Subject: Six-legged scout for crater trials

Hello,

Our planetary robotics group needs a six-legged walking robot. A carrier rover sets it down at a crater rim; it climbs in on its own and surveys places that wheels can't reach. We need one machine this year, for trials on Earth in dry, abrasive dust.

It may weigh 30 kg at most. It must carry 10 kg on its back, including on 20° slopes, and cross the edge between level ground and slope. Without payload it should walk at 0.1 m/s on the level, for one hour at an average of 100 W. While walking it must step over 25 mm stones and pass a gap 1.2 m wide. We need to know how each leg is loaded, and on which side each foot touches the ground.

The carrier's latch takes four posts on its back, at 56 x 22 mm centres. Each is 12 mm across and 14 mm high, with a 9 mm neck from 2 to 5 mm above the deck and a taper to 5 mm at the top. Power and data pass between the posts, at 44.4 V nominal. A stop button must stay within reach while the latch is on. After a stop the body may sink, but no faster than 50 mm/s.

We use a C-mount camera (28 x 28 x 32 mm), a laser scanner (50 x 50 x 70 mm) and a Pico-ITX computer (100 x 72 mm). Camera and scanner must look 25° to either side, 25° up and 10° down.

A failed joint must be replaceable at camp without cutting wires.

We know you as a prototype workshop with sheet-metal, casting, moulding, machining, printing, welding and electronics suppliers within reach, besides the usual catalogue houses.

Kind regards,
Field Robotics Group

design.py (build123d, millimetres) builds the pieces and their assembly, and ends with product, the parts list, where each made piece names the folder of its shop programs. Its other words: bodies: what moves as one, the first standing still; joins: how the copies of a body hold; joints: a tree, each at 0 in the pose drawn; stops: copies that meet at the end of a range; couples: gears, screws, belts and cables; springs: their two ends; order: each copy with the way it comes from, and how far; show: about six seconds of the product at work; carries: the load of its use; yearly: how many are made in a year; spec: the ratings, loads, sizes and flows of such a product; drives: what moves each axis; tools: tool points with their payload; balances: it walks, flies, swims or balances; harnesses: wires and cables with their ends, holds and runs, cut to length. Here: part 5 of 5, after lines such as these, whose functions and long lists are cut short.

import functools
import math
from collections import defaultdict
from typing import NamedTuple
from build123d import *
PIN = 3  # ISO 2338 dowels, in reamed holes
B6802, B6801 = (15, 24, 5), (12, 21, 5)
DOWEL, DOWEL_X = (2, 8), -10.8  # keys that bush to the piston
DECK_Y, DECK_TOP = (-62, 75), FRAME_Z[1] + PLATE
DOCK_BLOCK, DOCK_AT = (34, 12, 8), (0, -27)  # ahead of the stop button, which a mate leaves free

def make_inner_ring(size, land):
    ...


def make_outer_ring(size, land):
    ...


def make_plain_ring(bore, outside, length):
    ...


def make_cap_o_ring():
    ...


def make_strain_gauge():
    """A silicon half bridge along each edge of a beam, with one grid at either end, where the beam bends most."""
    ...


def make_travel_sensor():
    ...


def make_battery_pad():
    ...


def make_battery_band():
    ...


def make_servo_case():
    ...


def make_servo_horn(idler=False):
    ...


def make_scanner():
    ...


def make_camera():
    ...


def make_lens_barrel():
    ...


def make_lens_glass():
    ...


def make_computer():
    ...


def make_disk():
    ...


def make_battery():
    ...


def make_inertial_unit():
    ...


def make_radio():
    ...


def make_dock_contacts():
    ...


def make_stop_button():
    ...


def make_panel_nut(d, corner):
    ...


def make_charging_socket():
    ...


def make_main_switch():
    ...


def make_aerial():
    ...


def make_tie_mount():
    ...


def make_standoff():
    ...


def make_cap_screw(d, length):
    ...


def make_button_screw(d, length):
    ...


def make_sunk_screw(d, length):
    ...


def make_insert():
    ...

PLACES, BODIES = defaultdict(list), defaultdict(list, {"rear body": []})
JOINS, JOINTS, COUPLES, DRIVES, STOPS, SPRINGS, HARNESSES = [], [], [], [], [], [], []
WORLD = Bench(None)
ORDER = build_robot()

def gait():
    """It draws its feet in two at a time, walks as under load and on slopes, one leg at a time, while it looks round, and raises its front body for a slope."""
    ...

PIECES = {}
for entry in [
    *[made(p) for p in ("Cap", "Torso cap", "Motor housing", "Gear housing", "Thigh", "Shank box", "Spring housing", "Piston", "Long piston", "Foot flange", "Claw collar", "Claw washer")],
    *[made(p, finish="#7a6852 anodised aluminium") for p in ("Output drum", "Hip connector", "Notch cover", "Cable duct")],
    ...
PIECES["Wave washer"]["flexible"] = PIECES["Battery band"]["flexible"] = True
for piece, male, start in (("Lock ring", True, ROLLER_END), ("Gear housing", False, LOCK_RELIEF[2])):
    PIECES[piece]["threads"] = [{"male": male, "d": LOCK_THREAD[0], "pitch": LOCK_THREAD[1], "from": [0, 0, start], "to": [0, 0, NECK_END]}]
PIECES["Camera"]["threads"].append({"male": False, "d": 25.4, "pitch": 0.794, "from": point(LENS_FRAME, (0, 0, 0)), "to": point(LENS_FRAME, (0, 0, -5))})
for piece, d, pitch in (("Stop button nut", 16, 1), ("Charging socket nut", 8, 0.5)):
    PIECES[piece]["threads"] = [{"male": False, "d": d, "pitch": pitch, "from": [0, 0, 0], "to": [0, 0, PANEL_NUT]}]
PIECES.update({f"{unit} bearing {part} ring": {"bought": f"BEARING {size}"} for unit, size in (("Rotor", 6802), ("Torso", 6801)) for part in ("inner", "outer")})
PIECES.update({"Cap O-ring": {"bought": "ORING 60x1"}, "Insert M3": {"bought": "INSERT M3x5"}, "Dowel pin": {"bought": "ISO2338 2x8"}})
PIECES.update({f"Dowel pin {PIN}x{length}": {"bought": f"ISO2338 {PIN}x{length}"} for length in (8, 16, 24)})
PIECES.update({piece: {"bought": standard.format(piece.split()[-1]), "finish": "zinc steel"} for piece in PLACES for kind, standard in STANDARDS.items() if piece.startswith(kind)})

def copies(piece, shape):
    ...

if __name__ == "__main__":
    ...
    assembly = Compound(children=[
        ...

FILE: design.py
        *copies("Tie mount", make_tie_mount()),  # Tie mount
        *copies("Standoff", make_standoff()),  # Standoff
        *copies("Strain gauge", make_strain_gauge()),  # Strain gauge
        *copies("Travel sensor", make_travel_sensor()),  # Travel sensor
        *copies("Servo case", make_servo_case()),  # Servo case
        *copies("Neck servo horn", make_servo_horn(idler=True)),  # Neck servo horn
        *copies("Head servo horn", make_servo_horn()),  # Head servo horn
        *copies("Laser scanner", make_scanner()),  # Laser scanner
        *copies("Camera", make_camera()),  # Camera
        *copies("Lens barrel", make_lens_barrel()),  # Lens barrel
        *copies("Lens glass", make_lens_glass()),  # Lens glass
        *copies("Computer", make_computer()),  # Computer
        *copies("Solid-state drive", make_disk()),  # Solid-state drive
        *copies("Battery", make_battery()),  # Battery
        *copies("Battery pad", make_battery_pad()),  # Battery pad
        *copies("Battery band", make_battery_band()),  # Battery band
        *copies("Inertial unit", make_inertial_unit()),  # Inertial unit
        *copies("Radio", make_radio()),  # Radio
        *copies("Aerial", make_aerial()),  # Aerial
        *copies("Dock contacts", make_dock_contacts()),  # Dock contacts
        *copies("Stop button", make_stop_button()),  # Stop button
        *copies("Stop button nut", make_panel_nut(16, 11)),  # Stop button nut
        *copies("Charging socket", make_charging_socket()),  # Charging socket
        *copies("Charging socket nut", make_panel_nut(8, 6.4)),  # Charging socket nut
        *copies("Main switch", make_main_switch()),  # Main switch
        *copies("Rotor bearing inner ring", make_inner_ring(B6802, 17.9)),  # Rotor bearing inner ring
        *copies("Rotor bearing outer ring", make_outer_ring(B6802, 17.9)),  # Rotor bearing outer ring
        *copies("Torso bearing inner ring", make_inner_ring(B6801, 14.9)),  # Torso bearing inner ring
        *copies("Torso bearing outer ring", make_outer_ring(B6801, 14.9)),  # Torso bearing outer ring
        *copies("Cap O-ring", make_cap_o_ring()),  # Cap O-ring
        *copies("Insert M3", make_insert()),  # Insert M3
        *copies("Dowel pin", make_plain_ring(0, *DOWEL)),  # Dowel pin
        *copies("Dowel pin 3x8", make_plain_ring(0, PIN, 8)),  # Dowel pin 3x8
        *copies("Dowel pin 3x16", make_plain_ring(0, PIN, 16)),  # Dowel pin 3x16
        *copies("Dowel pin 3x24", make_plain_ring(0, PIN, 24)),  # Dowel pin 3x24
        *copies("Screw M3x16", make_cap_screw(3, 16)),  # Screw M3x16
        *copies("Screw M3x8", make_cap_screw(3, 8)),  # Screw M3x8
        *copies("Screw M4x12", make_cap_screw(4, 12)),  # Screw M4x12
        *copies("Screw M3x10", make_cap_screw(3, 10)),  # Screw M3x10
        *copies("Screw M2.5x8", make_cap_screw(2.5, 8)),  # Screw M2.5x8
        *copies("Screw M4x30", make_cap_screw(4, 30)),  # Screw M4x30
        *copies("Screw M2x12", make_cap_screw(2, 12)),  # Screw M2x12
        *copies("Screw M2x16", make_cap_screw(2, 16)),  # Screw M2x16
        *copies("Button screw M3x8", make_button_screw(3, 8)),  # Button screw M3x8
        *copies("Screw M2x30", make_cap_screw(2, 30)),  # Screw M2x30
        *copies("Countersunk screw M3x10", make_sunk_screw(3, 10)),  # Countersunk screw M3x10
        *copies("Screw M2x5", make_cap_screw(2, 5)),  # Screw M2x5
        *copies("Screw M3x20", make_cap_screw(3, 20)),  # Screw M3x20
        *copies("Screw M3x35", make_cap_screw(3, 35)),  # Screw M3x35
        *copies("Screw M2x4", make_cap_screw(2, 4)),  # Screw M2x4
        *copies("Button screw M2.5x8", make_button_screw(2.5, 8)),  # Button screw M2.5x8
        *copies("Screw M2x14", make_cap_screw(2, 14)),  # Screw M2x14
        *copies("Screw M3x12", make_cap_screw(3, 12)),  # Screw M3x12
        *copies("Button screw M3x16", make_button_screw(3, 16)),  # Button screw M3x16
        *copies("Button screw M2.5x6", make_button_screw(2.5, 6)),  # Button screw M2.5x6
        *copies("Screw M3x4", make_cap_screw(3, 4)),  # Screw M3x4
        *copies("Button screw M3x5", make_button_screw(3, 5)),  # Button screw M3x5
        *copies("Screw M2x8", make_cap_screw(2, 8)),  # Screw M2x8
        *copies("Button screw M3x6", make_button_screw(3, 6)),  # Button screw M3x6
    ])

product = {
    "name": "Six-legged walking robot",
    "yearly": 1,  # a research machine, built singly
    "pieces": PIECES,
    "bodies": dict(BODIES),
    "joins": JOINS,
    "joints": JOINTS,
    "couples": COUPLES,
    "drives": DRIVES,
    "stops": STOPS,
    "springs": SPRINGS,
    "harnesses": HARNESSES,
    "order": ORDER,
    "show": gait(),
    # With the payload, and on slopes, it lifts one leg at a time, J1 keeping the legs plumb under the hips. The worst joint then holds 9.7 N m on the level
    # (cube mean 6.7), 11 at 15 degrees (7.3) and 12.3 at 25 (8). Tripods are for level ground without payload (11.2, cube mean 8.3), and it halts on six feet (6).
    "balances": True,
    "tools": [{"on": "Coupling plate-1", "at": [*DOCK_AT, DECK_TOP], "payload_kg": 10}],
    "carries": [{"on": ["Coupling plate-1"], "newtons": 100}],
    "spec": {"grams": 27150, "volts": 44.4, "watts": 100, "run_hours": 1},
}
